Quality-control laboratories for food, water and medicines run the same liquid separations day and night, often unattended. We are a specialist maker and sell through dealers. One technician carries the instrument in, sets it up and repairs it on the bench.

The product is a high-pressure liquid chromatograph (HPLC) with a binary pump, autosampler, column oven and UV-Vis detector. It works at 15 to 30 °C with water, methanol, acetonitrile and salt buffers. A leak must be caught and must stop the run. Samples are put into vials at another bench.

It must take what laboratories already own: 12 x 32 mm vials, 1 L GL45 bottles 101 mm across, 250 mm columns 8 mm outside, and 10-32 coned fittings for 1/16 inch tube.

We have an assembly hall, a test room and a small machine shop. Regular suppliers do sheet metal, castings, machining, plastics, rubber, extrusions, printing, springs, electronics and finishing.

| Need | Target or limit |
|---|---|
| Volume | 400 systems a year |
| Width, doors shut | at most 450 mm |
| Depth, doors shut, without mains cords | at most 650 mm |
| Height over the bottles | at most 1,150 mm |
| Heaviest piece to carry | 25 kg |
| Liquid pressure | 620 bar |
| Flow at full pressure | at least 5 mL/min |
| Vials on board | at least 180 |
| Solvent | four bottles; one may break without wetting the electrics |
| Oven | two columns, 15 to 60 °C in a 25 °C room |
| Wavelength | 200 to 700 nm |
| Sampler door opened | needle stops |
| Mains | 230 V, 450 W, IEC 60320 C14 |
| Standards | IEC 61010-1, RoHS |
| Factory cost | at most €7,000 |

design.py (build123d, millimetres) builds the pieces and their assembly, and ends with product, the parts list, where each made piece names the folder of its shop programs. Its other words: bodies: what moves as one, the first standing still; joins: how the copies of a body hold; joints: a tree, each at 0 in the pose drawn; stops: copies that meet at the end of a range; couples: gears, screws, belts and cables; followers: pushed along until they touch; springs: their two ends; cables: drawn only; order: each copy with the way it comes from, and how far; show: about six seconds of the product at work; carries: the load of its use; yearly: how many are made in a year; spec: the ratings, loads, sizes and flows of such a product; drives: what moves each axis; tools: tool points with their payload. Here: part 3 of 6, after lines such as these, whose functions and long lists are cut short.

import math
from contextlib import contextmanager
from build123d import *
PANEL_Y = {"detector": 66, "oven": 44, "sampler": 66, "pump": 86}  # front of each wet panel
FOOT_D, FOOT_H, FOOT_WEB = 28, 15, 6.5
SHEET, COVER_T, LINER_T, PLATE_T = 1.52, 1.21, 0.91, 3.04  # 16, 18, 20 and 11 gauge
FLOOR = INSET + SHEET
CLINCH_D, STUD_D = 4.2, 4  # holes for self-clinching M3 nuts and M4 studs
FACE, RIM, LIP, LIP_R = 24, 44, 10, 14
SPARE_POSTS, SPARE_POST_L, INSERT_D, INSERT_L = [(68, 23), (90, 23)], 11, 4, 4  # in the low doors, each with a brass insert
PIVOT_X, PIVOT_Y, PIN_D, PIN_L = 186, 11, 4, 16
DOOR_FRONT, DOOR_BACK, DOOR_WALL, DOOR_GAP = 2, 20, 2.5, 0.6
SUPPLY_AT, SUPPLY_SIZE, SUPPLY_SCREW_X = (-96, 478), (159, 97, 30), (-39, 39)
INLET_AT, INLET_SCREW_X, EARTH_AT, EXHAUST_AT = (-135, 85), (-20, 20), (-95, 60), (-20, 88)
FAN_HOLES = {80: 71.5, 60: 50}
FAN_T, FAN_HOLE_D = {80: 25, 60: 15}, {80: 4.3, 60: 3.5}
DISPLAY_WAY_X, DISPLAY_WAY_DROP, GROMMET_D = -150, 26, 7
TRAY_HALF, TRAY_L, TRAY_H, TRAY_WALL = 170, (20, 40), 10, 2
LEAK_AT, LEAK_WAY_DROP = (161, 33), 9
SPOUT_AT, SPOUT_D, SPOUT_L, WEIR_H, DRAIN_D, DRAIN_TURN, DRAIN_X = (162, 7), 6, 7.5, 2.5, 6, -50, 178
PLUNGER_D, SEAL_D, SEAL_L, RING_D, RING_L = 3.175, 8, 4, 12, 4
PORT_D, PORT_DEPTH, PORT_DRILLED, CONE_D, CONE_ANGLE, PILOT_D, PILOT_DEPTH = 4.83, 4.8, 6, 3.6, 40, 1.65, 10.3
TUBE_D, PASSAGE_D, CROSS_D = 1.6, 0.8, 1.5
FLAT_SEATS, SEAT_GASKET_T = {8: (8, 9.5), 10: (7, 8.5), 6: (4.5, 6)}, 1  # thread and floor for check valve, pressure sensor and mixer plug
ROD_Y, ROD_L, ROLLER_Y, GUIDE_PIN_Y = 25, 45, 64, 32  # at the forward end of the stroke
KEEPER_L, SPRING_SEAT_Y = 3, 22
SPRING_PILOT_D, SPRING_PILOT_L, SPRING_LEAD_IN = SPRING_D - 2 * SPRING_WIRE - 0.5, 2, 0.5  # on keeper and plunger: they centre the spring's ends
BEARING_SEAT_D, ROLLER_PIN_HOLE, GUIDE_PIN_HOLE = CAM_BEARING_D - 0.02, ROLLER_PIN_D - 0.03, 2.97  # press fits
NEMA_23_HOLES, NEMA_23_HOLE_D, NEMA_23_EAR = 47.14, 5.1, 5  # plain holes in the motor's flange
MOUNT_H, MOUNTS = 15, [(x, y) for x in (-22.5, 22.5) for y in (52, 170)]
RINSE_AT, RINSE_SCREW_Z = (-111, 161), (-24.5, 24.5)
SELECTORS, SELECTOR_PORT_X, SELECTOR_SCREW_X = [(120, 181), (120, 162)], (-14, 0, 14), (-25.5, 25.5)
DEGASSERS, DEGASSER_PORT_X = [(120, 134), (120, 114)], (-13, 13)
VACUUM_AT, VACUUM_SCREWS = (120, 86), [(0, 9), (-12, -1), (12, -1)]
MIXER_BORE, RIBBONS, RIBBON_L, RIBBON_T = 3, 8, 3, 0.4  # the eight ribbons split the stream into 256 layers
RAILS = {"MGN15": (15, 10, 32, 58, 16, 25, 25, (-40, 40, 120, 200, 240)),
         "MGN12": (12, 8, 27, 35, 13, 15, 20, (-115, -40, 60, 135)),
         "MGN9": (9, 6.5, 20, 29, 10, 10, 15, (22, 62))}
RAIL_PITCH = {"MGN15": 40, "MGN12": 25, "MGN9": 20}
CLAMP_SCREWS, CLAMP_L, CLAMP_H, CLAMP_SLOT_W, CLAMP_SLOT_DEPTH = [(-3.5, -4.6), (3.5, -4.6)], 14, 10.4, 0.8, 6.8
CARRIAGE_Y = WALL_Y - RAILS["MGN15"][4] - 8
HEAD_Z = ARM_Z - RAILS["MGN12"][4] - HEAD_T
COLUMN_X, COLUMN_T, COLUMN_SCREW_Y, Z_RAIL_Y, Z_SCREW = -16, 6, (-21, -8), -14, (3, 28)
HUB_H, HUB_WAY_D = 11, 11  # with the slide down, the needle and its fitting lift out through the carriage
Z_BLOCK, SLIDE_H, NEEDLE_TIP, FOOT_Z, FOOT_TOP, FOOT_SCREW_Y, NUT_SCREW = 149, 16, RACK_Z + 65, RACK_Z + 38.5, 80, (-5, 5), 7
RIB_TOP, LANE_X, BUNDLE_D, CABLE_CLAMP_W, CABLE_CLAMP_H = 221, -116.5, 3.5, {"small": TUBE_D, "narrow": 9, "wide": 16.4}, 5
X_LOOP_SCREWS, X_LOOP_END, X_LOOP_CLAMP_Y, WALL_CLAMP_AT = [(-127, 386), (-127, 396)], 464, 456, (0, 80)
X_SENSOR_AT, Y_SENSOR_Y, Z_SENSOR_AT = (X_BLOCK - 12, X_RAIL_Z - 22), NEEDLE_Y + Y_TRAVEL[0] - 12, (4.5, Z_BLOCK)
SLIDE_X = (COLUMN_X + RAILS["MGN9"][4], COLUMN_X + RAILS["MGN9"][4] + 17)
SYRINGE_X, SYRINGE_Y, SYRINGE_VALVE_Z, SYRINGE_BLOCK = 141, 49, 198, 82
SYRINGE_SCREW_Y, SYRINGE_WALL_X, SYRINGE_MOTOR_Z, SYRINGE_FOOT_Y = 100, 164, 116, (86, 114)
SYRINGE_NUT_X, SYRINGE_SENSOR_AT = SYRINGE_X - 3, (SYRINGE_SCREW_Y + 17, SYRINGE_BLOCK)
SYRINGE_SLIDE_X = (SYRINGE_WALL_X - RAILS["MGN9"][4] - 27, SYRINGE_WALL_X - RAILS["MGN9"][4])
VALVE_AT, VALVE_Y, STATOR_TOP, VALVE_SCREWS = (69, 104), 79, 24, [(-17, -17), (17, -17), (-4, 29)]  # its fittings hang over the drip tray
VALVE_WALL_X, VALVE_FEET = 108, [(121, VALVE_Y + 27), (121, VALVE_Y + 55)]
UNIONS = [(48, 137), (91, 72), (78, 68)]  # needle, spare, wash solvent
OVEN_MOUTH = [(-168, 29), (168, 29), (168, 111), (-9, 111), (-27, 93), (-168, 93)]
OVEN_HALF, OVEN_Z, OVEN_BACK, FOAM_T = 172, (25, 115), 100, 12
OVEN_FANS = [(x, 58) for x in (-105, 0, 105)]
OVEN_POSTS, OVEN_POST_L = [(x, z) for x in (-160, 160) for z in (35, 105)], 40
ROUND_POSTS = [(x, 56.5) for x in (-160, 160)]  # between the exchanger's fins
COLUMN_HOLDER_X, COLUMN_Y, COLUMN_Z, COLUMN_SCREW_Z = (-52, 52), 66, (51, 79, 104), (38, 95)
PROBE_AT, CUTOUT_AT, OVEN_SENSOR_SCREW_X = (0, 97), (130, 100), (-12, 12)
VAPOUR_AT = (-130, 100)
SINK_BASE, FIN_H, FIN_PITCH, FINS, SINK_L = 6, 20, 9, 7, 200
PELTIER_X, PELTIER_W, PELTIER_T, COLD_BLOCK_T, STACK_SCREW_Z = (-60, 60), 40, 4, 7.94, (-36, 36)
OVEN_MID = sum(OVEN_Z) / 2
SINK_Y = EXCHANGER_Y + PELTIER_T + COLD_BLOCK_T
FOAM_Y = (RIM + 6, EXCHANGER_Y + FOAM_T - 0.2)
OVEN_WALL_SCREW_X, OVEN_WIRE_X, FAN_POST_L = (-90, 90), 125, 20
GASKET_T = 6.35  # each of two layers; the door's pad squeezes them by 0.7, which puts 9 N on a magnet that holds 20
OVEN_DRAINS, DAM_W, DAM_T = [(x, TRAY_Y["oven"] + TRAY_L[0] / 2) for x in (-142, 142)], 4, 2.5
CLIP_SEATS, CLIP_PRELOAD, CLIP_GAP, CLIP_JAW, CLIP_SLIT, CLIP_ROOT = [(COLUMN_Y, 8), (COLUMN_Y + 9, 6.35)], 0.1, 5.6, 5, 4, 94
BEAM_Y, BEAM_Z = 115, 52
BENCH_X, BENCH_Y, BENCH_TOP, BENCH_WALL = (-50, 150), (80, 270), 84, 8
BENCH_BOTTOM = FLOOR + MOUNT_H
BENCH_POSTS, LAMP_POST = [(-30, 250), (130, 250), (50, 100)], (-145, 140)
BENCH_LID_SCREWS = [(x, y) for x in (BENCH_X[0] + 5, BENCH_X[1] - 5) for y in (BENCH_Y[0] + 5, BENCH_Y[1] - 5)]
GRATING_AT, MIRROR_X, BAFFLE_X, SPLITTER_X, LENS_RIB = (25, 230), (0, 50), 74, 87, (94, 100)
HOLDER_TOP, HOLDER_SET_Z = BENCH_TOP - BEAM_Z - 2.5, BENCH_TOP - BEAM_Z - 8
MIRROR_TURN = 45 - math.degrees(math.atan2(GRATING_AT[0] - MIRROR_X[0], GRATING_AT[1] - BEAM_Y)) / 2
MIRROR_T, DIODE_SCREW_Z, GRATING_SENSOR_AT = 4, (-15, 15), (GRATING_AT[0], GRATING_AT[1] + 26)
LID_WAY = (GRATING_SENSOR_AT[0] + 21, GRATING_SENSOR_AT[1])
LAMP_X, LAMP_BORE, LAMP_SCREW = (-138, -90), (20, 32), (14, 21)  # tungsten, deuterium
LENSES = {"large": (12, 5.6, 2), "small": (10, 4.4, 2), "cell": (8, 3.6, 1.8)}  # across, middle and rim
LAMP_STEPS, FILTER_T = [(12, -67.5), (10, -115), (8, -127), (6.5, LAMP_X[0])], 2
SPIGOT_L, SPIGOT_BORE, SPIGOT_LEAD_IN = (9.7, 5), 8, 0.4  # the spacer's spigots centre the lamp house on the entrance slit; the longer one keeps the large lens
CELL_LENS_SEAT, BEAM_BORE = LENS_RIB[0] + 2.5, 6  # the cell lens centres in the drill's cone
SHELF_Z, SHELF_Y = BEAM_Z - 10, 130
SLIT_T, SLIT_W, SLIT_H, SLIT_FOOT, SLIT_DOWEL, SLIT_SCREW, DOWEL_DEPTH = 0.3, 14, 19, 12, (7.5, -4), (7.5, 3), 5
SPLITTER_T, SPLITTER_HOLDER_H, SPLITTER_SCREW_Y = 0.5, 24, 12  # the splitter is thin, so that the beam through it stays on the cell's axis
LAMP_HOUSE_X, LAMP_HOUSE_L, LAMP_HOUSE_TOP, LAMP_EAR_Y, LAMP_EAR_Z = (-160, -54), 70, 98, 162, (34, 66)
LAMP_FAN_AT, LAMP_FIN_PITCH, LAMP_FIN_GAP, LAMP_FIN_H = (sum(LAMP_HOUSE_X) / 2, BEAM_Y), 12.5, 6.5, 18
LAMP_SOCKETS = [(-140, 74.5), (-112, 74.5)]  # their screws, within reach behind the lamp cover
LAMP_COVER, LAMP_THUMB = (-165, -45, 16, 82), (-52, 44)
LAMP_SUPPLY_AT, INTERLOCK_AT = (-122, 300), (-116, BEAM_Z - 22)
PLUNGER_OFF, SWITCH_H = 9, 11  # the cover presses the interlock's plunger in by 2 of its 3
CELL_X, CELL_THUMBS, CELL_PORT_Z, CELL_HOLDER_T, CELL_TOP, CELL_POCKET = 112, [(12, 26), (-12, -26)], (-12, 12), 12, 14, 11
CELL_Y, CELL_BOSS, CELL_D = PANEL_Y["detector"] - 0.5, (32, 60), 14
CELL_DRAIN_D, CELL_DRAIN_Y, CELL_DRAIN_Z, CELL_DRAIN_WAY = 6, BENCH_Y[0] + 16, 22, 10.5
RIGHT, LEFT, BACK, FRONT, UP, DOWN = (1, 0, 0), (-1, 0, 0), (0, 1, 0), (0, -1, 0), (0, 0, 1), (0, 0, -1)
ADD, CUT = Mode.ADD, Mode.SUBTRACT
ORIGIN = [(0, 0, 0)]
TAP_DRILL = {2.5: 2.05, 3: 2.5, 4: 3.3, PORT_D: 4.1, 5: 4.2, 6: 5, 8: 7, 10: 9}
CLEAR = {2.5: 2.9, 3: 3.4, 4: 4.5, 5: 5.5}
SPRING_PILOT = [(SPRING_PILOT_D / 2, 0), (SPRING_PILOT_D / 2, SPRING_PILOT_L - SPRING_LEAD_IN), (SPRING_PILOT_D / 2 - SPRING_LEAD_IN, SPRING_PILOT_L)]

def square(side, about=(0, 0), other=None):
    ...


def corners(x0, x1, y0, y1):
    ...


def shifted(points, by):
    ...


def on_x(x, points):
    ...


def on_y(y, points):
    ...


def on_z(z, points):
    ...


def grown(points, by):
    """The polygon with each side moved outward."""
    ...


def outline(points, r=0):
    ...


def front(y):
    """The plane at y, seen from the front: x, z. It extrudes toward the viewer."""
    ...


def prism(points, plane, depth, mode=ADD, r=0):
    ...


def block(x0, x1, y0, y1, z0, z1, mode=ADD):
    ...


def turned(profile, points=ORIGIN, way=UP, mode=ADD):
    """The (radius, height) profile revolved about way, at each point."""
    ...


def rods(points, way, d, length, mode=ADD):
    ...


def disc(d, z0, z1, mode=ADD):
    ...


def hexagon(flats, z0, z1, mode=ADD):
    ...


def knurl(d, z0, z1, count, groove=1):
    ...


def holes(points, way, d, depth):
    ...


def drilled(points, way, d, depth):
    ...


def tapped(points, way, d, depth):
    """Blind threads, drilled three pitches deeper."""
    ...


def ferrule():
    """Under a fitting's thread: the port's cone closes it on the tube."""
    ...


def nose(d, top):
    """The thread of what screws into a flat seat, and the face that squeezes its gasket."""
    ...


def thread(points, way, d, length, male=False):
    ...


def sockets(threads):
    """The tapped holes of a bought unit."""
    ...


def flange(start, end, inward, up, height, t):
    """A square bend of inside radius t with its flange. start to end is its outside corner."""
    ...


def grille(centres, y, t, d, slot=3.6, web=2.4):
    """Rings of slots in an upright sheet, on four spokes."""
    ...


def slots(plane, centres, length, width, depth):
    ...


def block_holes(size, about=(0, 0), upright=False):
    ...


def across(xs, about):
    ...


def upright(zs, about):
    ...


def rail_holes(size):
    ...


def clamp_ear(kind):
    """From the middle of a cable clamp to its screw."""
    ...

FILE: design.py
def make_x_cable_arm():  # carries the moving end of the x loop over the wall
    (x, y), right = X_LOOP_SCREWS[0], LANE_X + 12
    with BuildPart() as arm:
        prism([(x - 5, y - 5), (x + 5, y - 5), (x + 5, CARRIAGE_Y + 4), (right, CARRIAGE_Y + 14), (right, X_LOOP_END), (x - 7, X_LOOP_END), (x - 7, CARRIAGE_Y + 14)], Plane.XY, PLATE_T, r=2)
        holes(on_z(0, X_LOOP_SCREWS), UP, CLEAR[3], PLATE_T)
        holes([(LANE_X - clamp_ear("wide"), X_LOOP_CLAMP_Y, 0)], UP, 3, PLATE_T)
    return arm.part


def make_z_column():
    with BuildPart() as column:
        block(COLUMN_X - COLUMN_T, COLUMN_X, -26, 10, FOOT_Z, HEAD_Z)
        holes(on_x(COLUMN_X, [(Z_RAIL_Y, Z_BLOCK - u) for u in rail_holes("MGN9")] + [Z_SENSOR_AT]), LEFT, 3, COLUMN_T)
        holes(on_x(COLUMN_X, [(y, FOOT_Z + 7) for y in FOOT_SCREW_Y]), LEFT, CLEAR[3], COLUMN_T)
        tapped([(COLUMN_X - COLUMN_T / 2, y, HEAD_Z) for y in COLUMN_SCREW_Y], DOWN, 3, 7)
    return column.part

def make_needle_slide():
    with BuildPart() as slide:
        prism(corners(*SLIDE_X, -26, Z_SCREW[1] + 11), Plane.XY.offset(-SLIDE_H / 2), SLIDE_H, r=1)
        holes([(0, 0, -SLIDE_H / 2)], UP, PORT_D, SLIDE_H)
        holes(on_z(-SLIDE_H / 2, [Z_SCREW]), UP, 8.1, SLIDE_H)
        tapped(on_z(SLIDE_H / 2, upright((-NUT_SCREW, NUT_SCREW), Z_SCREW)), DOWN, 3, 6)
        holes(on_x(SLIDE_X[0], block_holes("MGN9", (Z_RAIL_Y, 0), True)), RIGHT, CLEAR[3], 17)
    return slide.part


def make_stripper_foot():
    h = round(FOOT_TOP - FOOT_Z)
    with BuildPart() as foot:
        with BuildSketch(front(9)) as side:
            Polygon((COLUMN_X, 0), (13, 0), (13, h), (-5, h), (-5, 13), (COLUMN_X, 13), align=None)
            fillet([v for v in side.vertices() if (v.X, v.Y) == (-5, 13)], 3.5)
        extrude(amount=18)
        drilled(ORIGIN, UP, 4, 13)
        drilled([(0, 0, h)], DOWN, 4, 1)
        holes(ORIGIN, UP, 1.5, h)  # steadies the needle as it pierces
        tapped(on_x(COLUMN_X, [(y, 7) for y in FOOT_SCREW_Y]), RIGHT, 3, 7)
    return foot.part


def make_belt_clamp(slit=True):
    """The belt's back lies in the slit, and six of its teeth in the drilled grooves.."""
    with BuildPart() as clamp:
        block(-CLAMP_L / 2, CLAMP_L / 2, -8.6, 3.4, 0, CLAMP_H)
        drilled([(x, 0.6, CLAMP_H) for x in range(-5, 6, 2)], DOWN, 1.2, CLAMP_SLOT_DEPTH + 0.2)
        holes(on_z(0, CLAMP_SCREWS), UP, 3, CLAMP_H)
        if slit:
            block(-CLAMP_L / 2, CLAMP_L / 2, -CLAMP_SLOT_W / 2, CLAMP_SLOT_W / 2, CLAMP_H - CLAMP_SLOT_DEPTH, CLAMP_H, CUT)
    return clamp.part


def make_syringe_bracket():
    t, x, y0, y1, top = PLATE_T, SYRINGE_WALL_X, SYRINGE_SCREW_Y - 23, SYRINGE_SCREW_Y + 25, SYRINGE_MOTOR_Z
    with BuildPart() as bracket:
        block(x, x + t, y0, y1, FLOOR + 2 * t, top - 2 * t)
        flange((x, y0, FLOOR), (x, y1, FLOOR), UP, RIGHT, 24, t)
        flange((x + t, y0, top), (x + t, y1, top), DOWN, LEFT, 52, t)
        holes([(x + 16, y, FLOOR) for y in SYRINGE_FOOT_Y], UP, 4, t)
        holes(on_x(x, [(SYRINGE_SCREW_Y, SYRINGE_BLOCK - u) for u in rail_holes("MGN9")] + [SYRINGE_SENSOR_AT]), RIGHT, 3, t)
        holes([(SYRINGE_NUT_X, SYRINGE_SCREW_Y, top)], DOWN, 22.3, t)  # NEMA 17
        holes(on_z(top, square(31, (SYRINGE_NUT_X, SYRINGE_SCREW_Y))), DOWN, CLEAR[3], t)
    return bracket.part


def make_syringe_slide():  # its rear end is the flag of the home switch
    (x0, x1), y = SYRINGE_SLIDE_X, SYRINGE_SCREW_Y
    with BuildPart() as slide:
        with BuildSketch(Plane.XY.offset(-SLIDE_H / 2)) as plan:
            Polygon(*corners(x0, x1, y - 13, SYRINGE_SENSOR_AT[0] + 5), align=None)
            with Locations((SYRINGE_X, (SYRINGE_Y + y) / 2)):
                SlotCenterToCenter(y - SYRINGE_Y, 9, rotation=90)
            fillet([v for v in plan.vertices() if abs(v.Y - y + 13) < 0.01 and x0 < v.X < x1], 3.5)
        extrude(amount=SLIDE_H)
        block(x0, x1, 0, y - 24, -SLIDE_H / 2, 0, CUT)
        holes([(SYRINGE_X, SYRINGE_Y, 0)], UP, CLEAR[3], SLIDE_H / 2)
        holes([(SYRINGE_NUT_X, y, -SLIDE_H / 2)], UP, 8.1, SLIDE_H)
        tapped(on_z(SLIDE_H / 2, across((-NUT_SCREW, NUT_SCREW), (SYRINGE_NUT_X, y))), DOWN, 3, 6)
        holes(on_x(x0, block_holes("MGN9", (y, 0), True)), RIGHT, CLEAR[3], x1 - x0)
    return slide.part


def make_valve_bracket():
    t, x, y = PLATE_T, VALVE_WALL_X, VALVE_Y
    with BuildPart() as bracket:
        prism([(36, 62), (x - 2 * t, 62), (x - 2 * t, 146), (40, 146), (36, 142)], front(y), -t)
        flange((x, y, 62), (x, y, 146), LEFT, BACK, 3 * t, t)
        block(x - t, x, y + 3 * t, y + 65, FLOOR + 2 * t, 146)
        flange((x - t, y + 3 * t, FLOOR), (x - t, y + 65, FLOOR), UP, RIGHT, 24, t)
        holes(on_z(FLOOR, VALVE_FEET), UP, 4, t)
        holes(on_y(y, [VALVE_AT]), BACK, 38.5, t)
        holes(on_y(y, shifted(VALVE_SCREWS, VALVE_AT)), BACK, CLEAR[3], t)
        holes(on_y(y, UNIONS), BACK, 6.4, t)
    return bracket.part


# ---------------------------------------------------------------- column oven
def oven_sensor_screws():
    return [p for middle in (PROBE_AT, CUTOUT_AT, VAPOUR_AT) for p in across(OVEN_SENSOR_SCREW_X, middle)]


def oven_fan_screws():
    """Two for each fan: on the inner side of the outer fans, and across the middle one."""
    left, middle, right = (square(FAN_HOLES[60], fan) for fan in OVEN_FANS)
    return left[1:3] + middle[::2] + right[::3]


def make_oven_liner():
    t, (z0, z1), half, y = COVER_T, OVEN_Z, OVEN_HALF, OVEN_BACK
    deep = y - RIM - SHEET - 0.3
    with BuildPart() as liner:
        block(-half + 2 * t, half - 2 * t, y - t, y, z0 + 2 * t, z1 - 2 * t)
        for z, inward in ((z0, UP), (z1, DOWN)):
            flange((-half + 3 * t, y, z), (half - 3 * t, y, z), inward, FRONT, deep, t)
        for side in (-1, 1):
            flange((side * half, y, z0 + 3 * t), (side * half, y, z1 - 3 * t), (-side, 0, 0), FRONT, deep, t)
        grille(OVEN_FANS, y - t, t, 50)
        holes(on_y(y, OVEN_POSTS + ROUND_POSTS + oven_fan_screws() + oven_sensor_screws() + [(x, z) for x in COLUMN_HOLDER_X for z in COLUMN_SCREW_Z]), FRONT, CLEAR[3], t)
        holes(on_y(y, [PROBE_AT, VAPOUR_AT]), FRONT, 5, t)
        holes(on_z(z0, OVEN_DRAINS), UP, 6, t)
    return liner.part


def make_oven_dam():
    floor = corners(4 - OVEN_HALF, OVEN_HALF - 4, RIM + SHEET + 0.5, OVEN_BACK - 2 * COVER_T)
    with BuildPart() as dam:
        prism(floor, Plane.XY, DAM_T, r=2)
        prism(grown(floor, -DAM_W), Plane.XY, DAM_T, CUT, r=2)
    return dam.part


def make_column_holder():
    back, t = OVEN_BACK - COVER_T, 11
    with BuildPart() as holder:
        with BuildSketch(Plane.YZ.offset(-t / 2)):
            with Locations((COLUMN_Y - 9, OVEN_Z[0] + 4)):
                Rectangle(back - COLUMN_Y + 9, COLUMN_Z[-1] + CLIP_GAP / 2 + CLIP_JAW - OVEN_Z[0] - 4, align=Align.MIN)
            # a clip for each column: mouth with its lead-in, seats, and slits that free the upper jaw
            with Locations(*[(COLUMN_Y, z) for z in COLUMN_Z]):
                Polygon((0, 3.6), (-4, 3.6), (-9, 4.8), (-9, -4.8), (-4, -3.6), (0, -3.6), align=None, mode=CUT)
                with Locations(((CLIP_ROOT - COLUMN_Y) / 2, 0)):
                    SlotOverall(CLIP_ROOT - COLUMN_Y, CLIP_GAP, mode=CUT)
            for y, d in CLIP_SEATS:
                with Locations(*[(y, z) for z in COLUMN_Z]):
                    Circle((d - CLIP_PRELOAD) / 2, mode=CUT)
            with Locations(*[(CLIP_ROOT - 21, z + CLIP_GAP / 2 + CLIP_JAW + CLIP_SLIT / 2) for z in COLUMN_Z[:-1]]):
                SlotOverall(42, CLIP_SLIT, mode=CUT)
        extrude(amount=t)
        tapped([(0, back, z) for z in COLUMN_SCREW_Z], FRONT, 3, 8)
    return holder.part


def sink_section(stock=0):
    """One extrusion for exchanger and heat sink: across it, and up from its back, on which stock is left for milling."""
    half, points = (OVEN_Z[1] - OVEN_Z[0]) / 2, []
    for k in range(FINS):
        u = (k - (FINS - 1) / 2) * FIN_PITCH
        points += [(u - 1.4, SINK_BASE), (u - 0.8, SINK_BASE + FIN_H), (u + 0.8, SINK_BASE + FIN_H), (u + 1.4, SINK_BASE)]
    return [(half, -stock), (-half, -stock), (-half, SINK_BASE), *points, (half, SINK_BASE)]


def stack_screws():
    return [(x, z) for x in PELTIER_X for z in STACK_SCREW_Z]


def make_heat_exchanger():
    with BuildPart() as exchanger:
        prism(sink_section(), Plane.YZ.offset(-OVEN_HALF), 2 * OVEN_HALF)
        holes(on_z(0, stack_screws()), UP, 4, SINK_BASE)
        holes(on_z(0, shifted(OVEN_POSTS + ROUND_POSTS, (0, -OVEN_MID))), UP, 3, SINK_BASE)
    return exchanger.part


def make_heat_sink():
    with BuildPart() as sink:
        prism(sink_section(), Plane.YZ.offset(-SINK_L / 2), SINK_L)
        holes(on_z(0, stack_screws()), UP, CLEAR[4], SINK_BASE)
        holes(on_z(0, square(FAN_HOLES[80])), UP, CLEAR[3], SINK_BASE)  # room for the tips of the fan's posts
    return sink.part


def make_cold_block():
    with BuildPart() as spacer:
        prism(square(PELTIER_W), Plane.XY, COLD_BLOCK_T)
    return spacer.part


def make_oven_wall():
    t, y, half = PLATE_T, SINK_Y + SINK_BASE, SINK_L / 2 + 18
    with BuildPart() as wall:
        block(-half, half, y, y + t, FLOOR + 2 * t, OVEN_Z[1] + 3)
        flange((-half, y, FLOOR), (half, y, FLOOR), UP, BACK, 26, t)
        prism(square(SINK_L + 4, (0, OVEN_MID), 60), front(y), -t, CUT, r=1.5)
        holes(on_y(y, shifted(stack_screws(), (0, OVEN_MID))), BACK, CLEAR[4], t)
        holes(on_y(y, square(FAN_HOLES[80], (0, OVEN_MID))), BACK, 3, t)
        holes([(x, y + 16, FLOOR) for x in OVEN_WALL_SCREW_X], UP, 4, t)
    return wall.part


def make_foam_slab(length, wire_way=False, drains=False):
    with BuildPart() as slab:
        prism(corners(-length / 2, length / 2, *FOAM_Y), Plane.XY, FOAM_T, r=1)
        if wire_way:
            holes([(0, OVEN_BACK + 14, 0)], UP, 14, FOAM_T)
        if drains:
            holes(on_z(0, OVEN_DRAINS), UP, 14, FOAM_T)
    return slab.part


def make_rear_foam():
    with BuildPart() as slab:
        prism(square(2 * OVEN_HALF, other=OVEN_Z[1] - OVEN_Z[0]), Plane.XY, FOAM_T - 0.06)
        for x in PELTIER_X:
            prism(square(PELTIER_W + 1, (x, 0)), Plane.XY, FOAM_T, CUT, r=0.5)
        holes(on_z(0, stack_screws()), UP, 6, FOAM_T)
        slots(Plane.XY, [(-OVEN_WIRE_X + 22, 0), (OVEN_WIRE_X - 22, 0)], 54, 7, FOAM_T)  # for the modules' leads
    return slab.part


def make_oven_gasket():
    with BuildPart() as gasket:
        prism(grown(OVEN_MOUTH, 3.4), front(RIM), GASKET_T, r=2)
        prism(grown(OVEN_MOUTH, -2.8), front(RIM), GASKET_T, CUT, r=1)
    return gasket.part


def make_door_pad():
    with BuildPart() as pad:
        prism(grown(OVEN_MOUTH, 2.4), front(DOOR_BACK), -FOAM_T, r=2)
    return pad.part


# ---------------------------------------------------------------- detector
def mirror_places():
    """The middle of each folding mirror's face, and the way it looks."""
    c, s = math.cos(math.radians(MIRROR_TURN)), math.sin(math.radians(MIRROR_TURN))
    return [((MIRROR_X[0], BEAM_Y), (-s, c)), ((MIRROR_X[1], BEAM_Y), (s, c))]


def slit_places():
    """The foot of the wall behind the entrance and the exit slit, with x into the room."""
    return [Pos(BENCH_X[0] + BENCH_WALL, BEAM_Y, SHELF_Z), Pos(BAFFLE_X, BEAM_Y, SHELF_Z) * Rot(0, 0, 180)]


def on_slits(point):
    return [tuple((where * Pos(*point)).position) for where in slit_places()]


def make_optical_bench():
    (x0, x1), (y0, y1), w, floor = BENCH_X, BENCH_Y, BENCH_WALL, BENCH_BOTTOM + 10
    seats = []
    for (x, y), (u, v) in mirror_places():
        seats += [(x - MIRROR_T * u + k * v, y - MIRROR_T * v - k * u) for k in (-13, 13)]
    # the room: round the mirrors' post at the front, and behind the cell's compartment at the right
    rear = [(BAFFLE_X, BEAM_Y + 30), (x1 - w, BEAM_Y + 30), (x1 - w, y1 - w), (x0 + w, y1 - w)]
    room = [(x0 + w, y0 + w), (seats[0][0], y0 + w), *seats, (seats[3][0], y0 + w), (BAFFLE_X, y0 + w), *rear]
    with BuildPart() as bench:
        prism(corners(x0, x1, y0, y1), Plane.XY.offset(BENCH_BOTTOM), BENCH_TOP - BENCH_BOTTOM, r=3)
        with BuildSketch(Plane.XY.offset(SHELF_Z)) as pocket:
            add(outline(room))
            fillet([v for v in pocket.vertices() if not any(math.dist((v.X, v.Y), p) < 0.1 for p in seats)], 6.6)
        extrude(amount=BENCH_TOP - SHELF_Z, mode=CUT)
        prism([(x0 + w, SHELF_Y), (BAFFLE_X, SHELF_Y), *rear], Plane.XY.offset(floor), SHELF_Z - floor, CUT, r=6.6)
        for left, right in ((BAFFLE_X + 6, LENS_RIB[0]), (LENS_RIB[1], x1 - w)):
            prism(corners(left, right, y0 + w, BEAM_Y + 24), Plane.XY.offset(SHELF_Z), BENCH_TOP, CUT, r=6.6)
        holes(on_slits(SLIT_DOWEL), DOWN, GUIDE_PIN_HOLE, DOWEL_DEPTH)
        drilled(on_slits(SLIT_DOWEL), DOWN, 2.8, DOWEL_DEPTH + 1)
        tapped([*on_slits(SLIT_SCREW), (SPLITTER_X, BEAM_Y + SPLITTER_SCREW_Y, SHELF_Z)], DOWN, 3, 7)
        # entrance, exit and sample diode, reference diode, flow cell
        holes([(x0, BEAM_Y, BEAM_Z)], RIGHT, LAMP_STEPS[0][0], w)
        drilled([(x1, BEAM_Y, BEAM_Z)], LEFT, LENSES["cell"][0], x1 - CELL_LENS_SEAT)
        holes([(x1, BEAM_Y, BEAM_Z)], LEFT, BEAM_BORE, x1 - BAFFLE_X)
        holes([(SPLITTER_X, y0, BEAM_Z)], BACK, 8, 2 * w)
        holes([(CELL_X, y0, BEAM_Z)], BACK, CELL_D, 2 * w)
        tapped(on_y(y0, shifted(CELL_THUMBS, (CELL_X, BEAM_Z))), BACK, 3, 10)
        drilled([(CELL_X, CELL_DRAIN_Y, SHELF_Z)], DOWN, CELL_DRAIN_D, SHELF_Z - CELL_DRAIN_Z)
        holes([(CELL_X, y0, CELL_DRAIN_Z)], BACK, PORT_D, 5.5)
        drilled([(CELL_X, y0, CELL_DRAIN_Z)], BACK, TAP_DRILL[PORT_D], CELL_DRAIN_Y - y0)
        for point, way in (((x1, BEAM_Y), LEFT), ((SPLITTER_X, y0), BACK)):
            tapped([(*point, BEAM_Z + DIODE_SCREW_Z[0])], way, 3, 6)
            holes([(*point, BEAM_Z + DIODE_SCREW_Z[1])], way, 3, w)
        holes([(x0, LAMP_EAR_Y, z) for z in LAMP_EAR_Z], RIGHT, 4, w)
        tapped(on_z(BENCH_TOP, BENCH_LID_SCREWS), DOWN, 3, 7)
        tapped(on_z(BENCH_BOTTOM, BENCH_POSTS), UP, 4, 6)
    return bench.part


def make_bench_lid():
    with BuildPart() as lid:
        prism(corners(*BENCH_X, *BENCH_Y), Plane.XY, PLATE_T, r=3)
        holes(on_z(0, BENCH_LID_SCREWS + square(23, GRATING_AT)), UP, CLEAR[3], PLATE_T)
        holes(on_z(0, [GRATING_AT]), UP, 22.3, PLATE_T)  # NEMA 11
        holes(on_z(0, [GRATING_SENSOR_AT]), UP, 3, PLATE_T)
        holes(on_z(0, [LID_WAY]), UP, GROMMET_D, PLATE_T)
    return lid.part


def make_grating_holder():  # about the middle of the grating's face
    under = HOLDER_TOP - 9.5
    with BuildPart() as holder:
        with BuildSketch(Plane.YZ.offset(-13)) as side:
            Polygon((6, -14), (12, -14), (12, HOLDER_TOP), (-8, HOLDER_TOP), (-8, under), (6, under), align=None)
            fillet([v for v in side.vertices() if (v.X, v.Y) == (6, under)], 3.3)
        extrude(amount=26)
        holes([(0, 0, HOLDER_TOP)], DOWN, 6, 10.5)
        holes([(0, -8, HOLDER_SET_Z)], BACK, 3, 8)
    return holder.part


def make_slit():
    t, half = SLIT_T, SLIT_W / 2
    with BuildPart() as slit:
        block(2 * t, SLIT_FOOT, -half, half, 0, t)
        flange((0, -half, 0), (0, half, 0), RIGHT, UP, SLIT_H, t)
        prism(square(0.6, (0, BEAM_Z - SHELF_Z), 4), Plane.YZ, t, CUT)
        holes(on_z(0, [SLIT_DOWEL]), UP, 3.1, t)
        holes(on_z(0, [SLIT_SCREW]), UP, CLEAR[3], t)
    return slit.part


def make_splitter_holder():  # about the splitter's middle, which lies on its slanted face
    half, slant, tip, back = (LENS_RIB[0] - SPLITTER_X) - 0.05, SPLITTER_T / math.sqrt(2), -4.5, SPLITTER_SCREW_Y + 5
    with BuildPart() as holder:
        prism([(-half, slant + half), (slant - tip, tip), (half, tip), (half, back), (-half, back)], Plane.XY, SPLITTER_HOLDER_H)
        holes([(half, 0, BEAM_Z - SHELF_Z)], LEFT, BEAM_BORE, 2 * half)
        holes([(0, SPLITTER_SCREW_Y, 0)], UP, CLEAR[3], SPLITTER_HOLDER_H)
    return holder.part


def make_lamp_house():
    (x0, x1), y0, top = LAMP_HOUSE_X, BENCH_Y[0], LAMP_HOUSE_TOP
    back = y0 + LAMP_HOUSE_L
    with BuildPart() as house:
        with BuildSketch(Plane.XY.offset(BENCH_BOTTOM)) as plan:
            Polygon((x0, y0), (x1, y0), (x1, LAMP_EAR_Y + 7), (x1 - 6, LAMP_EAR_Y + 7), (x1 - 6, back), (x0, back), align=None)
            fillet([v for v in plan.vertices() if (v.X, v.Y) == (x1 - 6, back)], 7.5)
        extrude(amount=top - BENCH_BOTTOM)
        with Locations((LAMP_FAN_AT[0], y0, top)):  # cooling fins
            with GridLocations(LAMP_FIN_PITCH, 1, 6, 1):
                Box(LAMP_FIN_GAP, 2 * LAMP_HOUSE_L, 2 * LAMP_FIN_H, mode=CUT)
        tapped(on_z(top, square(FAN_HOLES[60], LAMP_FAN_AT)[::2]), DOWN, 3, 6)
        for x, d, screw in zip(LAMP_X, LAMP_BORE, LAMP_SCREW):
            holes([(x, y0, BEAM_Z)], BACK, d, 58 if d > 25 else 48)
            tapped([(x, y0, BEAM_Z + k) for k in (-screw, screw)], BACK, 3, 6)
        for d, floor in LAMP_STEPS:  # the tungsten lamp shines through the deuterium lamp
            holes([(x1, BEAM_Y, BEAM_Z)], LEFT, d, x1 - floor)
        holes([(x1, LAMP_EAR_Y, z) for z in LAMP_EAR_Z], LEFT, CLEAR[4], 6)
        tapped(on_y(y0, [INTERLOCK_AT, *LAMP_SOCKETS]), BACK, 3, 6)
        tapped(on_z(BENCH_BOTTOM, [LAMP_POST]), UP, 4, 6)
    return house.part


def make_lamp_spacer():  # passes 3 W of the lamps' heat to the bench, and no light
    (low, high), t = LAMP_EAR_Z, BENCH_X[0] - LAMP_HOUSE_X[1]
    half = [(BEAM_Y - 10, 10), (LAMP_EAR_Y - 7, 10)]
    with BuildPart() as spacer:
        prism([*[(y, BEAM_Z - u) for y, u in half], (LAMP_EAR_Y - 7, low - 7), (LAMP_EAR_Y + 7, low - 7), (LAMP_EAR_Y + 7, high + 7), (LAMP_EAR_Y - 7, high + 7), *[(y, BEAM_Z + u) for y, u in half[::-1]]],
              Plane.YZ, t, r=3.5)
        start, length = (-SPIGOT_L[0], BEAM_Y, BEAM_Z), sum(SPIGOT_L) + t
        rods([start], RIGHT, LAMP_STEPS[0][0] - 0.05, length)
        ends = spacer.edges().group_by(Axis.X)
        chamfer(ends[0] + ends[-1], SPIGOT_LEAD_IN)
        holes([start], RIGHT, SPIGOT_BORE, length)
        holes([(0, LAMP_EAR_Y, z) for z in LAMP_EAR_Z], RIGHT, CLEAR[4], t)
    return spacer.part


def make_lamp_cover():
    with BuildPart() as cover:
        prism(corners(*LAMP_COVER), Plane.XY, PLATE_T, r=6)
        holes(on_z(0, [LAMP_THUMB]), UP, CLEAR[3], PLATE_T)
    return cover.part


def make_cell_holder():
    boss = BENCH_Y[0] - CELL_Y
    with BuildPart() as holder:
        prism(square(41, other=69), Plane.XY, CELL_HOLDER_T, r=4)
        prism(square(CELL_BOSS[0], other=CELL_BOSS[1]), Plane.XY, -boss, r=3)
        prism(square(14.4, other=38), Plane.XY.offset(CELL_HOLDER_T), -CELL_POCKET, CUT, r=3.5)
        disc(CELL_D, -boss, CELL_HOLDER_T, CUT)
        holes(on_z(-boss, CELL_THUMBS), UP, CLEAR[3], boss + CELL_HOLDER_T)
        slots(Plane((0, CELL_DRAIN_Z - BEAM_Z, -boss), FRONT, UP), [(CELL_DRAIN_WAY / 2, 0)], 2 * CELL_DRAIN_WAY, CELL_DRAIN_WAY, boss + CELL_HOLDER_T - 2)  # over the drain
    return holder.part


# ---------------------------------------------------------------- standard parts
def make_screw(standard, d, length):
    with BuildPart() as screw:
        if standard == "TAPPING":
            k, r = 0.83 * d, 0.95 * d
            turned([(0, -length), (0.1 * d, -length), (d / 2, 0.8 * d - length), (d / 2, 0), (r, 0), (r, 0.55 * k), (0.65 * r, k), (0, k)])
            block(-0.5 * d, 0.5 * d, -0.35, 0.35, 0.4 * k, k, CUT)
            block(-0.35, 0.35, -0.5 * d, 0.5 * d, 0.4 * k, k, CUT)
        else:
            shank = [(0, -length), (0.38 * d, -length), (d / 2, 0.12 * d - length), (d / 2, 0)]
            r = {3: 2.75, 4: 3.5, 5: 4.25}[d]
            head, key = {"ISO4762": ([(r, 0), (r, 0.9 * d), (r - 0.1 * d, d), (0, d)], {3: 2.5, 4: 3, 5: 4}[d]),
                         "ISO7380": ([(0.95 * d, 0), (0.95 * d, 0.08 * d), (0.86 * d, 0.22 * d), (0.42 * d, 0.55 * d), (0, 0.55 * d)], {3: 2, 4: 2.5, 5: 3}[d]),
                         "ISO4026": ([(0, 0)], d / 2)}[standard]
            turned(shank + head)
            hexagon(key, head[-1][1] - 0.4 * d, head[-1][1], CUT)
    return screw.part


def make_ring(outer, bore, length):
    with BuildPart() as ring:
        turned(corners(bore / 2, outer / 2, 0, length))
    return ring.part


def make_pin(d, length):
    with BuildPart() as pin:
        c = min(0.1 * d, 0.4)
        turned([(0, 0), (d / 2 - c, 0), (d / 2, c), (d / 2, length - c), (d / 2 - c, length), (0, length)])
    return pin.part


def make_grooved_pin():
    with BuildPart() as pin:
        add(make_pin(PIN_D, PIN_L))
        knurl(PIN_D, 0, PIN_L / 2, 3, 0.8)
    return pin.part


def make_clinch_nut():
    with BuildPart() as nut:
        turned([(1.5, -0.9), (CLINCH_D / 2, -0.9), (CLINCH_D / 2, 0), (3.15, 0), (3.15, 1.5), (1.5, 1.5)])
    return nut.part


def make_insert():
    with BuildPart() as insert:
        turned(corners(1.5, INSERT_D / 2, -INSERT_L, 0))
    return insert.part


def make_nut(flats, d, height):
    with BuildPart() as nut:
        hexagon(flats, 0, height)
        disc(d, 0, height, CUT)
    return nut.part


def make_o_ring(bore, cord):
    with BuildPart() as ring:
        Torus((bore + cord) / 2, cord / 2)
    return ring.part


def make_ball(d):
    with BuildPart() as ball:
        Sphere(d / 2)
    return ball.part


def make_box(w, length, h):
    with BuildPart() as box:
        prism(square(w, other=length), Plane.XY, h)
    return box.part


# ---------------------------------------------------------------- bought units, drawn outside only
def face_threads(side, d, depth):
    return thread(on_z(0, square(side)), DOWN, d, depth)


FITTING_THREAD = PORT_DEPTH - 0.5
SUPPLY_THREADS = thread([(x, 0, 0) for x in SUPPLY_SCREW_X], UP, 3, 5.5)
THREADS = {
    "NEMA 17": face_threads(31, 3, 4.5), "NEMA 11": face_threads(23, 3, 4),
    **{size: thread(on_z(RAILS[size][4], block_holes(size)), DOWN, 3, 4.6) for size in RAILS},
    "GT2": thread([(7.5, 0, 8)], LEFT, 3, 6), "HTD 20": thread([(8, 0, 9.2)], LEFT, 3, 6), "HTD 60": thread([(12, 0, 9.4)], LEFT, 4, 8),
    "idler": thread(ORIGIN, DOWN, 4, 7, True), "fitting": thread(ORIGIN, DOWN, PORT_D, FITTING_THREAD, True),
    "needle": thread(ORIGIN, DOWN, PORT_D, 10, True) + thread([(0, 0, HUB_H)], DOWN, PORT_D, PORT_DEPTH),
    "check valve": thread(ORIGIN, DOWN, 8, FLAT_SEATS[8][0] - 0.5, True) + thread([(0, 0, 13)], DOWN, PORT_D, PORT_DEPTH),
    "mixer plug": thread(ORIGIN, DOWN, 6, FLAT_SEATS[6][0] - 0.5, True),
    "mount": thread([(0, 0, MOUNT_H)], UP, 4, 10, True) + thread(ORIGIN, UP, 4, 7.5),
    "bench post": thread([(0, 0, MOUNT_H)], UP, 4, 5, True) + thread(ORIGIN, UP, 4, 7.5),
    "oven post": thread([(0, 0, OVEN_POST_L)], UP, 3, 5, True) + thread(ORIGIN, UP, 3, 6),
    "fan post": thread([(0, 0, FAN_POST_L)], UP, 3, 5, True) + thread(ORIGIN, UP, 3, 6),
    "power button": thread(ORIGIN, DOWN, 8, 8, True), "button": thread(ORIGIN, DOWN, 12, 8, True), "button nut": thread(ORIGIN, UP, 12, 2.5),
    "selector": thread([(x, 0, 7) for x in SELECTOR_PORT_X], DOWN, PORT_D, PORT_DEPTH),
    "degasser": thread([(x, 0, 0) for x in DEGASSER_PORT_X], UP, 12, 7, True) + thread([(x, 0, 7) for x in DEGASSER_PORT_X], DOWN, PORT_D, PORT_DEPTH),
    "vacuum": thread(on_z(0, VACUUM_SCREWS), DOWN, 3, 5.5), "pressure": thread(ORIGIN, DOWN, 10, FLAT_SEATS[10][0] - 0.5, True), "union": thread(ORIGIN, DOWN, 6, 9, True),
    "injection": thread(on_z(0, VALVE_SCREWS), DOWN, 3, 5) + thread([(11 * math.cos(k * math.pi / 3), 11 * math.sin(k * math.pi / 3), STATOR_TOP) for k in range(6)], DOWN, PORT_D, PORT_DEPTH),
    "syringe valve": thread([(0, -16, PANEL_Y["sampler"] - SYRINGE_Y)], BACK, 6.35, 7) + [t for s in (-0.5, 0.5) for t in thread([(16 * s, 16 * math.sqrt(0.75), PANEL_Y["sampler"] - SYRINGE_Y)], (-s, -math.sqrt(0.75), 0), PORT_D, PORT_DEPTH)],
    "barrel": thread(ORIGIN, UP, 6.35, 6, True), "syringe button": thread([(0, 0, -92)], UP, 3, 5),
    "column": thread([(0, 0, 142)], DOWN, PORT_D, PORT_DEPTH) + thread([(0, 0, -142)], UP, PORT_D, PORT_DEPTH),
    "oven sensor": thread([(x, 0, 0) for x in OVEN_SENSOR_SCREW_X], DOWN, 3, 5.5),
    "cell": thread([(0, y, CELL_TOP) for y in CELL_PORT_Z], DOWN, PORT_D, PORT_DEPTH),
    "bottle": thread([(0, 0, 208)], UP, 45, 19, True), "bottle cap": thread([(0, 0, 208)], UP, 45, 19),
    "rinse bottle": thread([(0, 0, 66)], UP, 22, 10, True), "rinse cap": thread([(0, 0, 66)], UP, 22, 10),
}


def make_foot():
    with BuildPart() as foot:
        turned([(1.7, 0), (FOOT_D / 2, 0), (FOOT_D / 2 - 1, FOOT_H - 1), (FOOT_D / 2 - 2, FOOT_H), (5, FOOT_H), (5, FOOT_WEB), (1.7, FOOT_WEB)])
    return foot.part


def make_supply(w, length, h):
    with BuildPart() as supply:
        prism(square(w, other=length), Plane.XY, h)
        block(w / 2 - 14, w / 2, -length / 2 + 4, length / 2 - 4, h - 14, h, CUT)  # terminals
        slots(Plane.XY.offset(h - 1), [(-8, y) for y in range(-20, 21, 10)], w - 40, 4, 1)
        sockets(SUPPLY_THREADS)
    return supply.part


def make_inlet():
    with BuildPart() as inlet:
        prism(square(49, other=56), Plane.XY, 2.5, r=5)
        prism(square(27.4, other=47.4), Plane.XY, -30, r=1.5)
        prism([(-12, -22), (12, -22), (12, -11), (7, -6), (-7, -6), (-12, -11)], Plane.XY.offset(2.5), -15, CUT)
        block(-10, 10, -3, 5, 2, 2.5, CUT)  # fuse drawer
        block(-9, 9, 9, 21, 2.5, 5.5)  # rocker
        holes([(x, 0, 0) for x in INLET_SCREW_X], UP, CLEAR[3], 3)
    return inlet.part


def make_fan(size):
    t, r = FAN_T[size], size / 2 - 2
    with BuildPart() as fan:
        prism(square(size), Plane.XY, t, r=3)
        disc(2 * r, 0, t, CUT)
        disc(0.4 * size, 0, t - 1)
        block(-r - 1, r + 1, -1.5, 1.5, 0, 2)
        with PolarLocations(0.58 * r, 7):
            with Locations((0, 0, t / 2 + 1)):
                Box(0.68 * r, 0.5 * t + 2, 1, rotation=(40, 0, 0))
        holes(on_z(0, square(FAN_HOLES[size])), UP, FAN_HOLE_D[size], t)
    return fan.part


def make_power_button():
    with BuildPart() as button:
        turned([(0, -12), (3.8, -12), (3.8, -8), (4, -8), (4, 0), (4.6, 0), (4.6, 1), (3, 1), (3, 2), (0, 2.4)])
    return button.part

def make_button_cap():
    """Its rim is glued to the door's collar; a web lets its stem reach the power button."""
    with BuildPart() as cap:
        turned([(0, -8.8), (3.4, -8.8), (3.8, -8.4), (3.8, 0.8), (4.6, 0.8), (4.6, 0), (5.9, 0), (5.9, 1.5), (2.5, 1.5), (2.5, 10.3), (0, 10.3)])
    return cap.part


def make_leak_sensor():
    with BuildPart() as sensor:
        prism(corners(-10.5, 10.5, -16, 7), Plane.XY, 12, r=2.5)
        block(-5, 5, -16, -7, 4, 12, CUT)
        rods([(0, -7, 6)], FRONT, 3.5, LEAK_AT[1] - 7 - FLOOR - TRAY_WALL - 0.8)
        turned([(1.9, 0), (2.4, 0), (2.4, 2), (1.9, 2)], [(0, -LEAK_WAY_DROP, 0)], DOWN)  # bush for its leads
        disc(CLEAR[3], 0, 12, CUT)
        disc(6.4, 5, 12, CUT)
    return sensor.part


def make_home_sensor():
    with BuildPart() as sensor:
        block(-4, 14, -4, 4, 0, 5)
        disc(CLEAR[3], 0, 5, CUT)
        disc(6.2, 2.9, 5, CUT)
    return sensor.part


def make_cover_switch():
    with BuildPart() as switch:
        block(-4, 14, -4, 4, 0, 2.9)
        block(4, 14, -4, 4, 0, SWITCH_H)
        disc(CLEAR[3], 0, 2.9, CUT)
        holes([(PLUNGER_OFF, 0, SWITCH_H)], DOWN, 3.1, 7)
    return switch.part


def make_switch_plunger():
    top = BENCH_Y[0] - PANEL_Y["detector"]
    with BuildPart() as plunger:
        turned([(0, SWITCH_H - 6), (1.5, SWITCH_H - 6), (1.5, top - 0.7), (0.8, top), (0, top)], [(PLUNGER_OFF, 0, 0)])
    return plunger.part


def make_stepper(size, side, length, pilot, shaft):
    """Its face on z = 0, the shaft upward."""
    with BuildPart() as motor:
        prism(square(side), Plane.XY, -length)
        chamfer(motor.edges().filter_by(Axis.Z), 2 if side < 50 else 1)
        disc(pilot, 0, 1.6)
        disc(shaft + 0.1, -18, 2, CUT)
        if size == "NEMA 23":  # the corners are cut away behind the flange, for nuts
            for corner in square(side):
                prism(square(22, corner), Plane.XY.offset(-NEMA_23_EAR), -length, CUT, r=5)
            holes(on_z(0, square(NEMA_23_HOLES)), DOWN, NEMA_23_HOLE_D, NEMA_23_EAR)
        else:
            for x, y in square(side):
                block(x - 0.13 * side, x + 0.13 * side, y - 0.13 * side, y + 0.13 * side, 8 - length, -8, CUT)
            sockets(THREADS[size])
    return motor.part


def make_motor_shaft(d, length, flat=True):
    with BuildPart() as shaft:
        disc(d, -17.9, length)
        if flat:
            block(d / 2 - 0.5, d, -d, d, 4, length, CUT)
    return shaft.part


def make_lead_nut():
    with BuildPart() as nut:
        with BuildSketch():
            Circle(10)
            Rectangle(20, 11, mode=Mode.INTERSECT)
        extrude(amount=3)
        disc(8, -10, 0)
        disc(5.05, -10, 3, CUT)
        holes([(x, 0, 0) for x in (-NUT_SCREW, NUT_SCREW)], UP, CLEAR[3], 3)
    return nut.part


def make_pulley(r, width, bore, hub=0, threads=()):
    """About the middle of its belt; the teeth are left plain."""
    w = width / 2 + 0.5
    boss = [(hub / 2, w + 1), (hub / 2, w + 8), (bore / 2, w + 8)] if hub else [(bore / 2, w + 1)]
    with BuildPart() as pulley:
        turned([(bore / 2, -w - 1), (r + 1.9, -w - 1), (r + 1.9, -w), (r, -w), (r, w), (r + 1.9, w), (r + 1.9, w + 1), *boss])
        sockets(threads)
    return pulley.part


def make_idler_stud():
    with BuildPart() as stud:
        turned([(0, -7), (2, -7), (2, 0), (3.5, 0), (3.5, 1.4), (2, 1.4), (2, 10.6), (3.5, 10.6), (3.5, 12), (0, 12)])
        hexagon(2.5, 9.5, 12, CUT)
    return stud.part


def make_belt(r0, r1, span, thick, width):
    """Round a pulley at the origin and one along x; the teeth are left plain."""
    with BuildPart() as belt:
        for more, mode in ((thick, ADD), (0, CUT)):
            a, b = r0 + more, r1 + more
            s = (a - b) / span
            c = math.sqrt(1 - s * s)
            with BuildSketch(Plane.XY.offset(-width / 2)):
                with BuildLine():
                    ThreePointArc((a * s, a * c), (-a, 0), (a * s, -a * c))
                    Line((a * s, -a * c), (span + b * s, -b * c))
                    ThreePointArc((span + b * s, -b * c), (span + b, 0), (span + b * s, b * c))
                    Line((span + b * s, b * c), (a * s, a * c))
                make_face()
            extrude(amount=width, dir=UP, mode=mode)
    return belt.part


def make_rail(size, travel):
    """Along x, about the block as it stands; an end stop at each end of the travel."""
    w, h, _, length = RAILS[size][:4]
    x0, x1 = travel[0] - length / 2, travel[1] + length / 2
    pitch, first = RAIL_PITCH[size], rail_holes(size)[0]
    start = min(x0 - 3, first - 0.375 * pitch)
    row = [x for x in range(first - pitch, int(x1) - 2, pitch) if x > start + 5]
    with BuildPart() as rail:
        block(start, x1 + 3, -w / 2, w / 2, 0, h)
        for side in (-1, 1):
            block(start, x1 + 3, side * (w / 2 - 1), side * w / 2, h - 3, h - 1.2, CUT)
        for a, b in ((x0 - 3, x0), (x1, x1 + 3)):
            block(a, b, -3, 3, h, h + 2.5)
        holes([(x, 0, 0) for x in row], UP, CLEAR[3], h)
        holes([(x, 0, h) for x in row], DOWN, 6, rail_sink(size))
    return rail.part


def rail_sink(size):
    return 3.5 if size == "MGN9" else 5 if size == "MGN15" else 4.5


def make_rail_block(size):
    w, h, wide, length, top = RAILS[size][:5]
    with BuildPart() as carriage:
        block(-length / 2, length / 2, -wide / 2, wide / 2, 0.35 * h, top)
        block(-length, length, -w / 2 - 0.03, w / 2 + 0.03, 0, h + 0.03, CUT)
        for side in (-1, 1):
            block(-length / 2, length / 2, side * (w / 2 - 0.97), side * (w / 2 + 0.1), h - 2.97, h - 1.23)
        sockets(THREADS[size])
    return carriage.part


def make_post(flats, length, threads, round_=False):
    with BuildPart() as post:
        disc(flats, 0, length) if round_ else hexagon(flats, 0, length)
        disc(threads[0]["d"], length, threads[0]["to"][2])
        sockets(threads)
    return post.part


def make_fitting(kind):
    """Screws into a 10-32 UNF port below z = 0."""
    with BuildPart() as fitting:
        disc(PORT_D, -FITTING_THREAD, 1)
        if kind != "barb":
            ferrule()
        if kind in ("steel", "blind"):
            hexagon(6.35, 1, 6 if kind == "steel" else 4)
        elif kind == "barb":
            turned([(0, 0), (3.5, 0), (3.5, 3), (1.4, 3), (1.4, 5), (1.8, 5), (1.2, 8), (0, 8)])  # seals on its flange
        else:
            turned([(0, 1), (3.2, 1), (4.2, 3), (4.2, 10.4), (3.6, 11), (0, 11)])
            knurl(8.4, 3, 11, 8)
        if kind not in ("blind", "plug"):
            disc(2 if kind == "barb" else TUBE_D, -10, 11, CUT)
    return fitting.part


def make_check_valve():
    with BuildPart() as valve:
        nose(8, 2)
        hexagon(11, 2, 13)
        disc(1, -14, 13, CUT)
        sockets(THREADS["check valve"])
    return valve.part


def make_mixer_plug():
    with BuildPart() as plug:
        nose(6, 1)
        hexagon(8, 1, 4)
    return plug.part


def make_mixing_element():
    """Half-turn ribbons, left and right in turn, each across the one before."""
    with BuildPart() as element:
        ribbon = outline(square(math.sqrt(MIXER_BORE ** 2 - RIBBON_T ** 2), other=RIBBON_T)).face()
        for k in range(RIBBONS):
            twisted = Solid.extrude_linear_with_rotation(ribbon, (0, 0, 0), (0, 0, RIBBON_L), 180 * (-1) ** k)
            add(Pos(0, 0, k * RIBBON_L) * Rot(0, 0, 90 * k) * twisted)
    return element.part


def make_plunger():
    pilot = [(r, SPRING_SEAT_Y - z) for r, z in SPRING_PILOT[::-1]]
    with BuildPart() as plunger:
        turned([(0, -31.5), (PLUNGER_D / 2, -31.5), (PLUNGER_D / 2, 6), (3, 6), (3, SPRING_SEAT_Y - SPRING_PILOT_L), *pilot, (6, SPRING_SEAT_Y), (6, ROD_Y - 1), (1.5, ROD_Y), (0, ROD_Y)])
    return plunger.part


def make_plunger_seal():
    with BuildPart() as seal:
        turned([(PLUNGER_D / 2, 0), (2.3, 0), (2.3, 2.4), (3.3, 2.4), (3.3, 0), (SEAL_D / 2, 0), (SEAL_D / 2, SEAL_L), (PLUNGER_D / 2, SEAL_L)])
    return seal.part


def make_pressure_sensor():
    with BuildPart() as sensor:
        nose(10, 1)
        hexagon(19, 1, 8)
        disc(19, 8, 32)
    return sensor.part


def make_rinse_pump():
    with BuildPart() as pump:
        with BuildSketch():
            RectangleRounded(46, 41, 14)
            SlotCenterToCenter(2 * RINSE_SCREW_Z[1], 9, rotation=90)
        extrude(amount=2)
        with BuildSketch():
            Circle(19.5)
            with Locations((0, -12)):
                RectangleRounded(26, 16, 3)
        extrude(amount=20)
        disc(28, -38, 0)
        disc(30, 4, 20, CUT)
        disc(4.1, -14, 4, CUT)
        holes([(0, y, 0) for y in RINSE_SCREW_Z], UP, CLEAR[3], 2)
    return pump.part


def make_rinse_rotor():
    with BuildPart() as rotor:
        disc(4, -13.9, 19)
        disc(27, 15, 18)
        with PolarLocations(9, 3):
            disc(8, 4.5, 15)
            disc(3, 17, 18, CUT)
    return rotor.part


def make_purge_button():
    with BuildPart() as button:
        turned([(0, -24), (5.4, -24), (5.4, -8), (6, -8), (6, 0), (8.5, 0), (8.5, 1), (7.5, 2), (5.4, 2), (5.4, 1.2), (5, 1.2), (5, 2.8), (0, 3.2)])
    return button.part


def make_solvent_valve():
    with BuildPart() as valve:
        prism(square(59, other=12), Plane.XY, 3, r=2.5)
        prism(square(40, other=10), Plane.XY.offset(-34), 41, r=1.5)
        holes([(x, 0, 0) for x in SELECTOR_SCREW_X], UP, CLEAR[3], 3)
        sockets(THREADS["selector"])
    return valve.part


def make_degasser():
    with BuildPart() as chamber:
        block(-22, 22, -9, 9, -36, 0)
        rods([(0, -9, -44)], BACK, 56, 18)
        rods([(0, 0, -70)], DOWN, 4, 10)  # vacuum barb
        rods([(x, 0, 0) for x in DEGASSER_PORT_X], UP, 12, 7)
        sockets(THREADS["degasser"])
    return chamber.part


def make_vacuum_pump():
    with BuildPart() as pump:
        prism(corners(-19, 19, -13, 14), Plane.XY, -48, r=3)
        disc(26, -88, -48)
        sockets(THREADS["vacuum"])
    return pump.part


def make_grommet(t):
    r = GROMMET_D / 2
    with BuildPart() as grommet:
        turned([(r - 1.5, -t - 1.2), (r + 0.7, -t - 1.2), (r + 0.7, -t), (r, -t), (r, 0), (r + 1.5, 0), (r + 1.1, 1.6), (r - 1.5, 1.6)])
    return grommet.part


def make_cable_clamp(kind):
    """Grips cables that run along y, side by side along x."""
    half = CABLE_CLAMP_W[kind] / 2
    with BuildPart() as clamp:
        block(-half - 0.8, half + 0.8, -4, 4, 0, CABLE_CLAMP_H)
        block(-clamp_ear(kind) - 3.5, -half, -4, 4, 0, 2.9)
        block(-half, half, -4, 4, 0, min(BUNDLE_D, 2 * half), CUT)
        holes([(-clamp_ear(kind), 0, 0)], UP, CLEAR[3], 2.9)
    return clamp.part


def make_cable_tie():
    """Round three turns of tube that lie side by side along y."""
    with BuildPart() as tie:
        prism(square(TUBE_D + 2, other=3 * TUBE_D + 2), Plane.XY.offset(-1.25), 2.5, r=1.5)
        block(-2, 2, -1.5 * TUBE_D - 4, -1.5 * TUBE_D, -2, 2)
        prism(square(TUBE_D, other=3 * TUBE_D), Plane.XY.offset(-2), 4, CUT, r=0.6)
    return tie.part


def make_drain_elbow():
    """Its socket pushes onto a spout that ends at z = 0; the barb points along y."""
    with BuildPart() as elbow:
        disc(SPOUT_D + 3, -5.6, 5)
        turned([(0, 0), (2.3, 0), (2.3, 9), (2.7, 9), (2.2, 13), (0, 13)], [(0, 0, -2.6)], BACK)
        turned([(0, 0), (SPOUT_D / 2 - 0.12, 0), (SPOUT_D / 2 - 0.055, 5), (0, 5)], mode=CUT)
        disc(3.6, -4.4, 0, CUT)
        holes([(0, 0, -2.6)], BACK, 3.2, 13)
    return elbow.part


def make_hole_plug():
    with BuildPart() as plug:
        turned([(0, 0), (3.9, 0), (3.9, -5), (4.3, -5), (4.8, -SHEET - 0.4), (4.48, -SHEET - 0.05), (4.48, 0), (5.8, 0), (5.4, 0.8), (0, 1)])
        for width, length in ((2, 12), (12, 2)):
            prism(square(width, other=length), Plane.XY, -5, CUT)  # four barbed legs
    return plug.part


def make_bottle(r, shoulder, neck_r, neck, top, wall):
    with BuildPart() as bottle:
        for inside, mode in ((0, ADD), (wall, CUT)):
            with BuildSketch(Plane.XZ):
                with BuildLine():
                    a, b, foot = r - inside, neck_r - inside, 0.15 * r
                    Line((0, inside), (a - foot, inside))
                    RadiusArc((a - foot, inside), (a, inside + foot), -foot)
                    Line((a, inside + foot), (a, shoulder))
                    Spline((a, shoulder), ((a + b) / 2, shoulder + 0.62 * (neck - shoulder)), (b, neck), tangents=((0, 1), (-0.25, 1)))
                    Polyline((b, neck), (b, top), (0, top), (0, inside))
                make_face()
            revolve(axis=Axis.Z, mode=mode)
    return bottle.part


def make_cap(d, neck, z0, seat, top, ribs):
    with BuildPart() as cap:
        turned([(neck / 2, z0), (d / 2, z0), (d / 2, top - 1.5), (d / 2 - 1.5, top), (0, top), (0, seat), (neck / 2, seat)])
        if ribs:
            knurl(d, z0 + 4, top, ribs, 2.4)
        else:
            holes([(x, 0, top) for x in (-3, 3)], DOWN, 4.2, top - seat)  # for the tubes
    return cap.part


def make_needle():
    with BuildPart() as needle:
        tip = NEEDLE_TIP - Z_BLOCK - SLIDE_H / 2
        turned([(0.15, tip), (0.2, tip), (0.4, tip + 1.5), (0.4, -10), (PORT_D / 2, -10), (PORT_D / 2, 0), (0.15, 0)])
        hexagon(8, 0, HUB_H)
        disc(0.3, 0, HUB_H, CUT)
        sockets(THREADS["needle"])
    return needle.part


def make_injection_valve():
    with BuildPart() as valve:
        prism([(-22, -22), (22, -22), (22, 34), (-12, 34), (-12, 22), (-22, 22)], Plane.XY, -30, r=4)
        prism(square(42), Plane.XY.offset(-30), -46, r=4)
        turned([(0, 0), (19, 0), (19, STATOR_TOP - 2), (17, STATOR_TOP), (0, STATOR_TOP)])
        disc(28.1, 8, 12, CUT)
        disc(6.1, -20, 8, CUT)
        sockets(THREADS["injection"])
        with PolarLocations(11, 6):
            disc(PASSAGE_D, 12, STATOR_TOP, CUT)
    return valve.part


def make_valve_rotor():
    with BuildPart() as rotor:
        disc(28, 8.05, 12)
        disc(6, -19.9, 9)
        with BuildSketch(Plane.XY.offset(11.5)):
            with PolarLocations(0, 3):
                SlotArc(CenterArc((0, 0), 11, 0, 60, mode=Mode.PRIVATE), 0.8)
        extrude(amount=1, mode=CUT)
    return rotor.part


def make_union():
    with BuildPart() as union:
        disc(6, -9, 0)
        turned([(0, 0), (5.2, 0), (5.2, 3), (3, 3), (3, 9), (0, 9)])
        disc(1.6, -9, 9, CUT)
    return union.part


def make_syringe_valve():
    with BuildPart() as valve:
        turned([(0, 0), (19, 0), (19, 4), (16, 4), (16, 33), (15, 34), (0, 34)])
        holes([(x, 0, 0) for x in (-10, 10)], UP, CLEAR[3], 34)
        holes([(x, 0, 27) for x in (-10, 10)], UP, 6, 7)
        sockets(THREADS["syringe valve"])
    return valve.part


def make_syringe_barrel():
    with BuildPart() as barrel:
        turned([(0.4, 6), (3.175, 6), (3.175, 0), (5, 0), (5, -7), (4, -7), (4, -73), (5, -73), (5, -80), (1.15, -80), (1.15, -8), (0.4, -8)])
    return barrel.part


def make_syringe_plunger():
    with BuildPart() as plunger:
        turned([(0, -8.2), (1.14, -8.2), (1.14, -84), (4, -84), (4, -92), (0, -92)])
        sockets(THREADS["syringe button"])
    return plunger.part


def make_column():
    with BuildPart() as column:
        disc(8, -125, 125)
        hexagon(11, 125, 142)
        hexagon(11, -142, -125)
        disc(4.6, -125, 125, CUT)
        disc(0.5, -142, 142, CUT)
        sockets(THREADS["column"])
    return column.part


def make_oven_sensor(probe):
    with BuildPart() as sensor:
        with BuildSketch():
            SlotCenterToCenter(2 * OVEN_SENSOR_SCREW_X[1], 7)
            Circle(7.5)
        extrude(amount=-7)
        if probe:
            disc(4, 0, 12)
        sockets(THREADS["oven sensor"])
    return sensor.part


def make_lamp(bore, screw, bulb, reach):
    with BuildPart() as lamp:
        r = bore / 2 - 0.05
        turned([(0, 6), (6, 6), (6, 3), (screw + 3.6, 3), (screw + 3.6, 0), (r, 0), (r, -14), (bulb / 2, -14), (bulb / 2, 4 - reach), (bulb / 2 - 4, -reach), (0, -reach)])
        holes([(0, y, 0) for y in (-screw, screw)], UP, CLEAR[3], 3)
    return lamp.part


def make_photodiode():
    with BuildPart() as diode:
        prism(square(16, other=39), Plane.XY, 3, r=2)
        prism(square(16, other=20), Plane.XY, 9, r=2)
        disc(6, 0, 2, CUT)
        holes([(0, y, 0) for y in DIODE_SCREW_Z], UP, CLEAR[3], 3)
    return diode.part
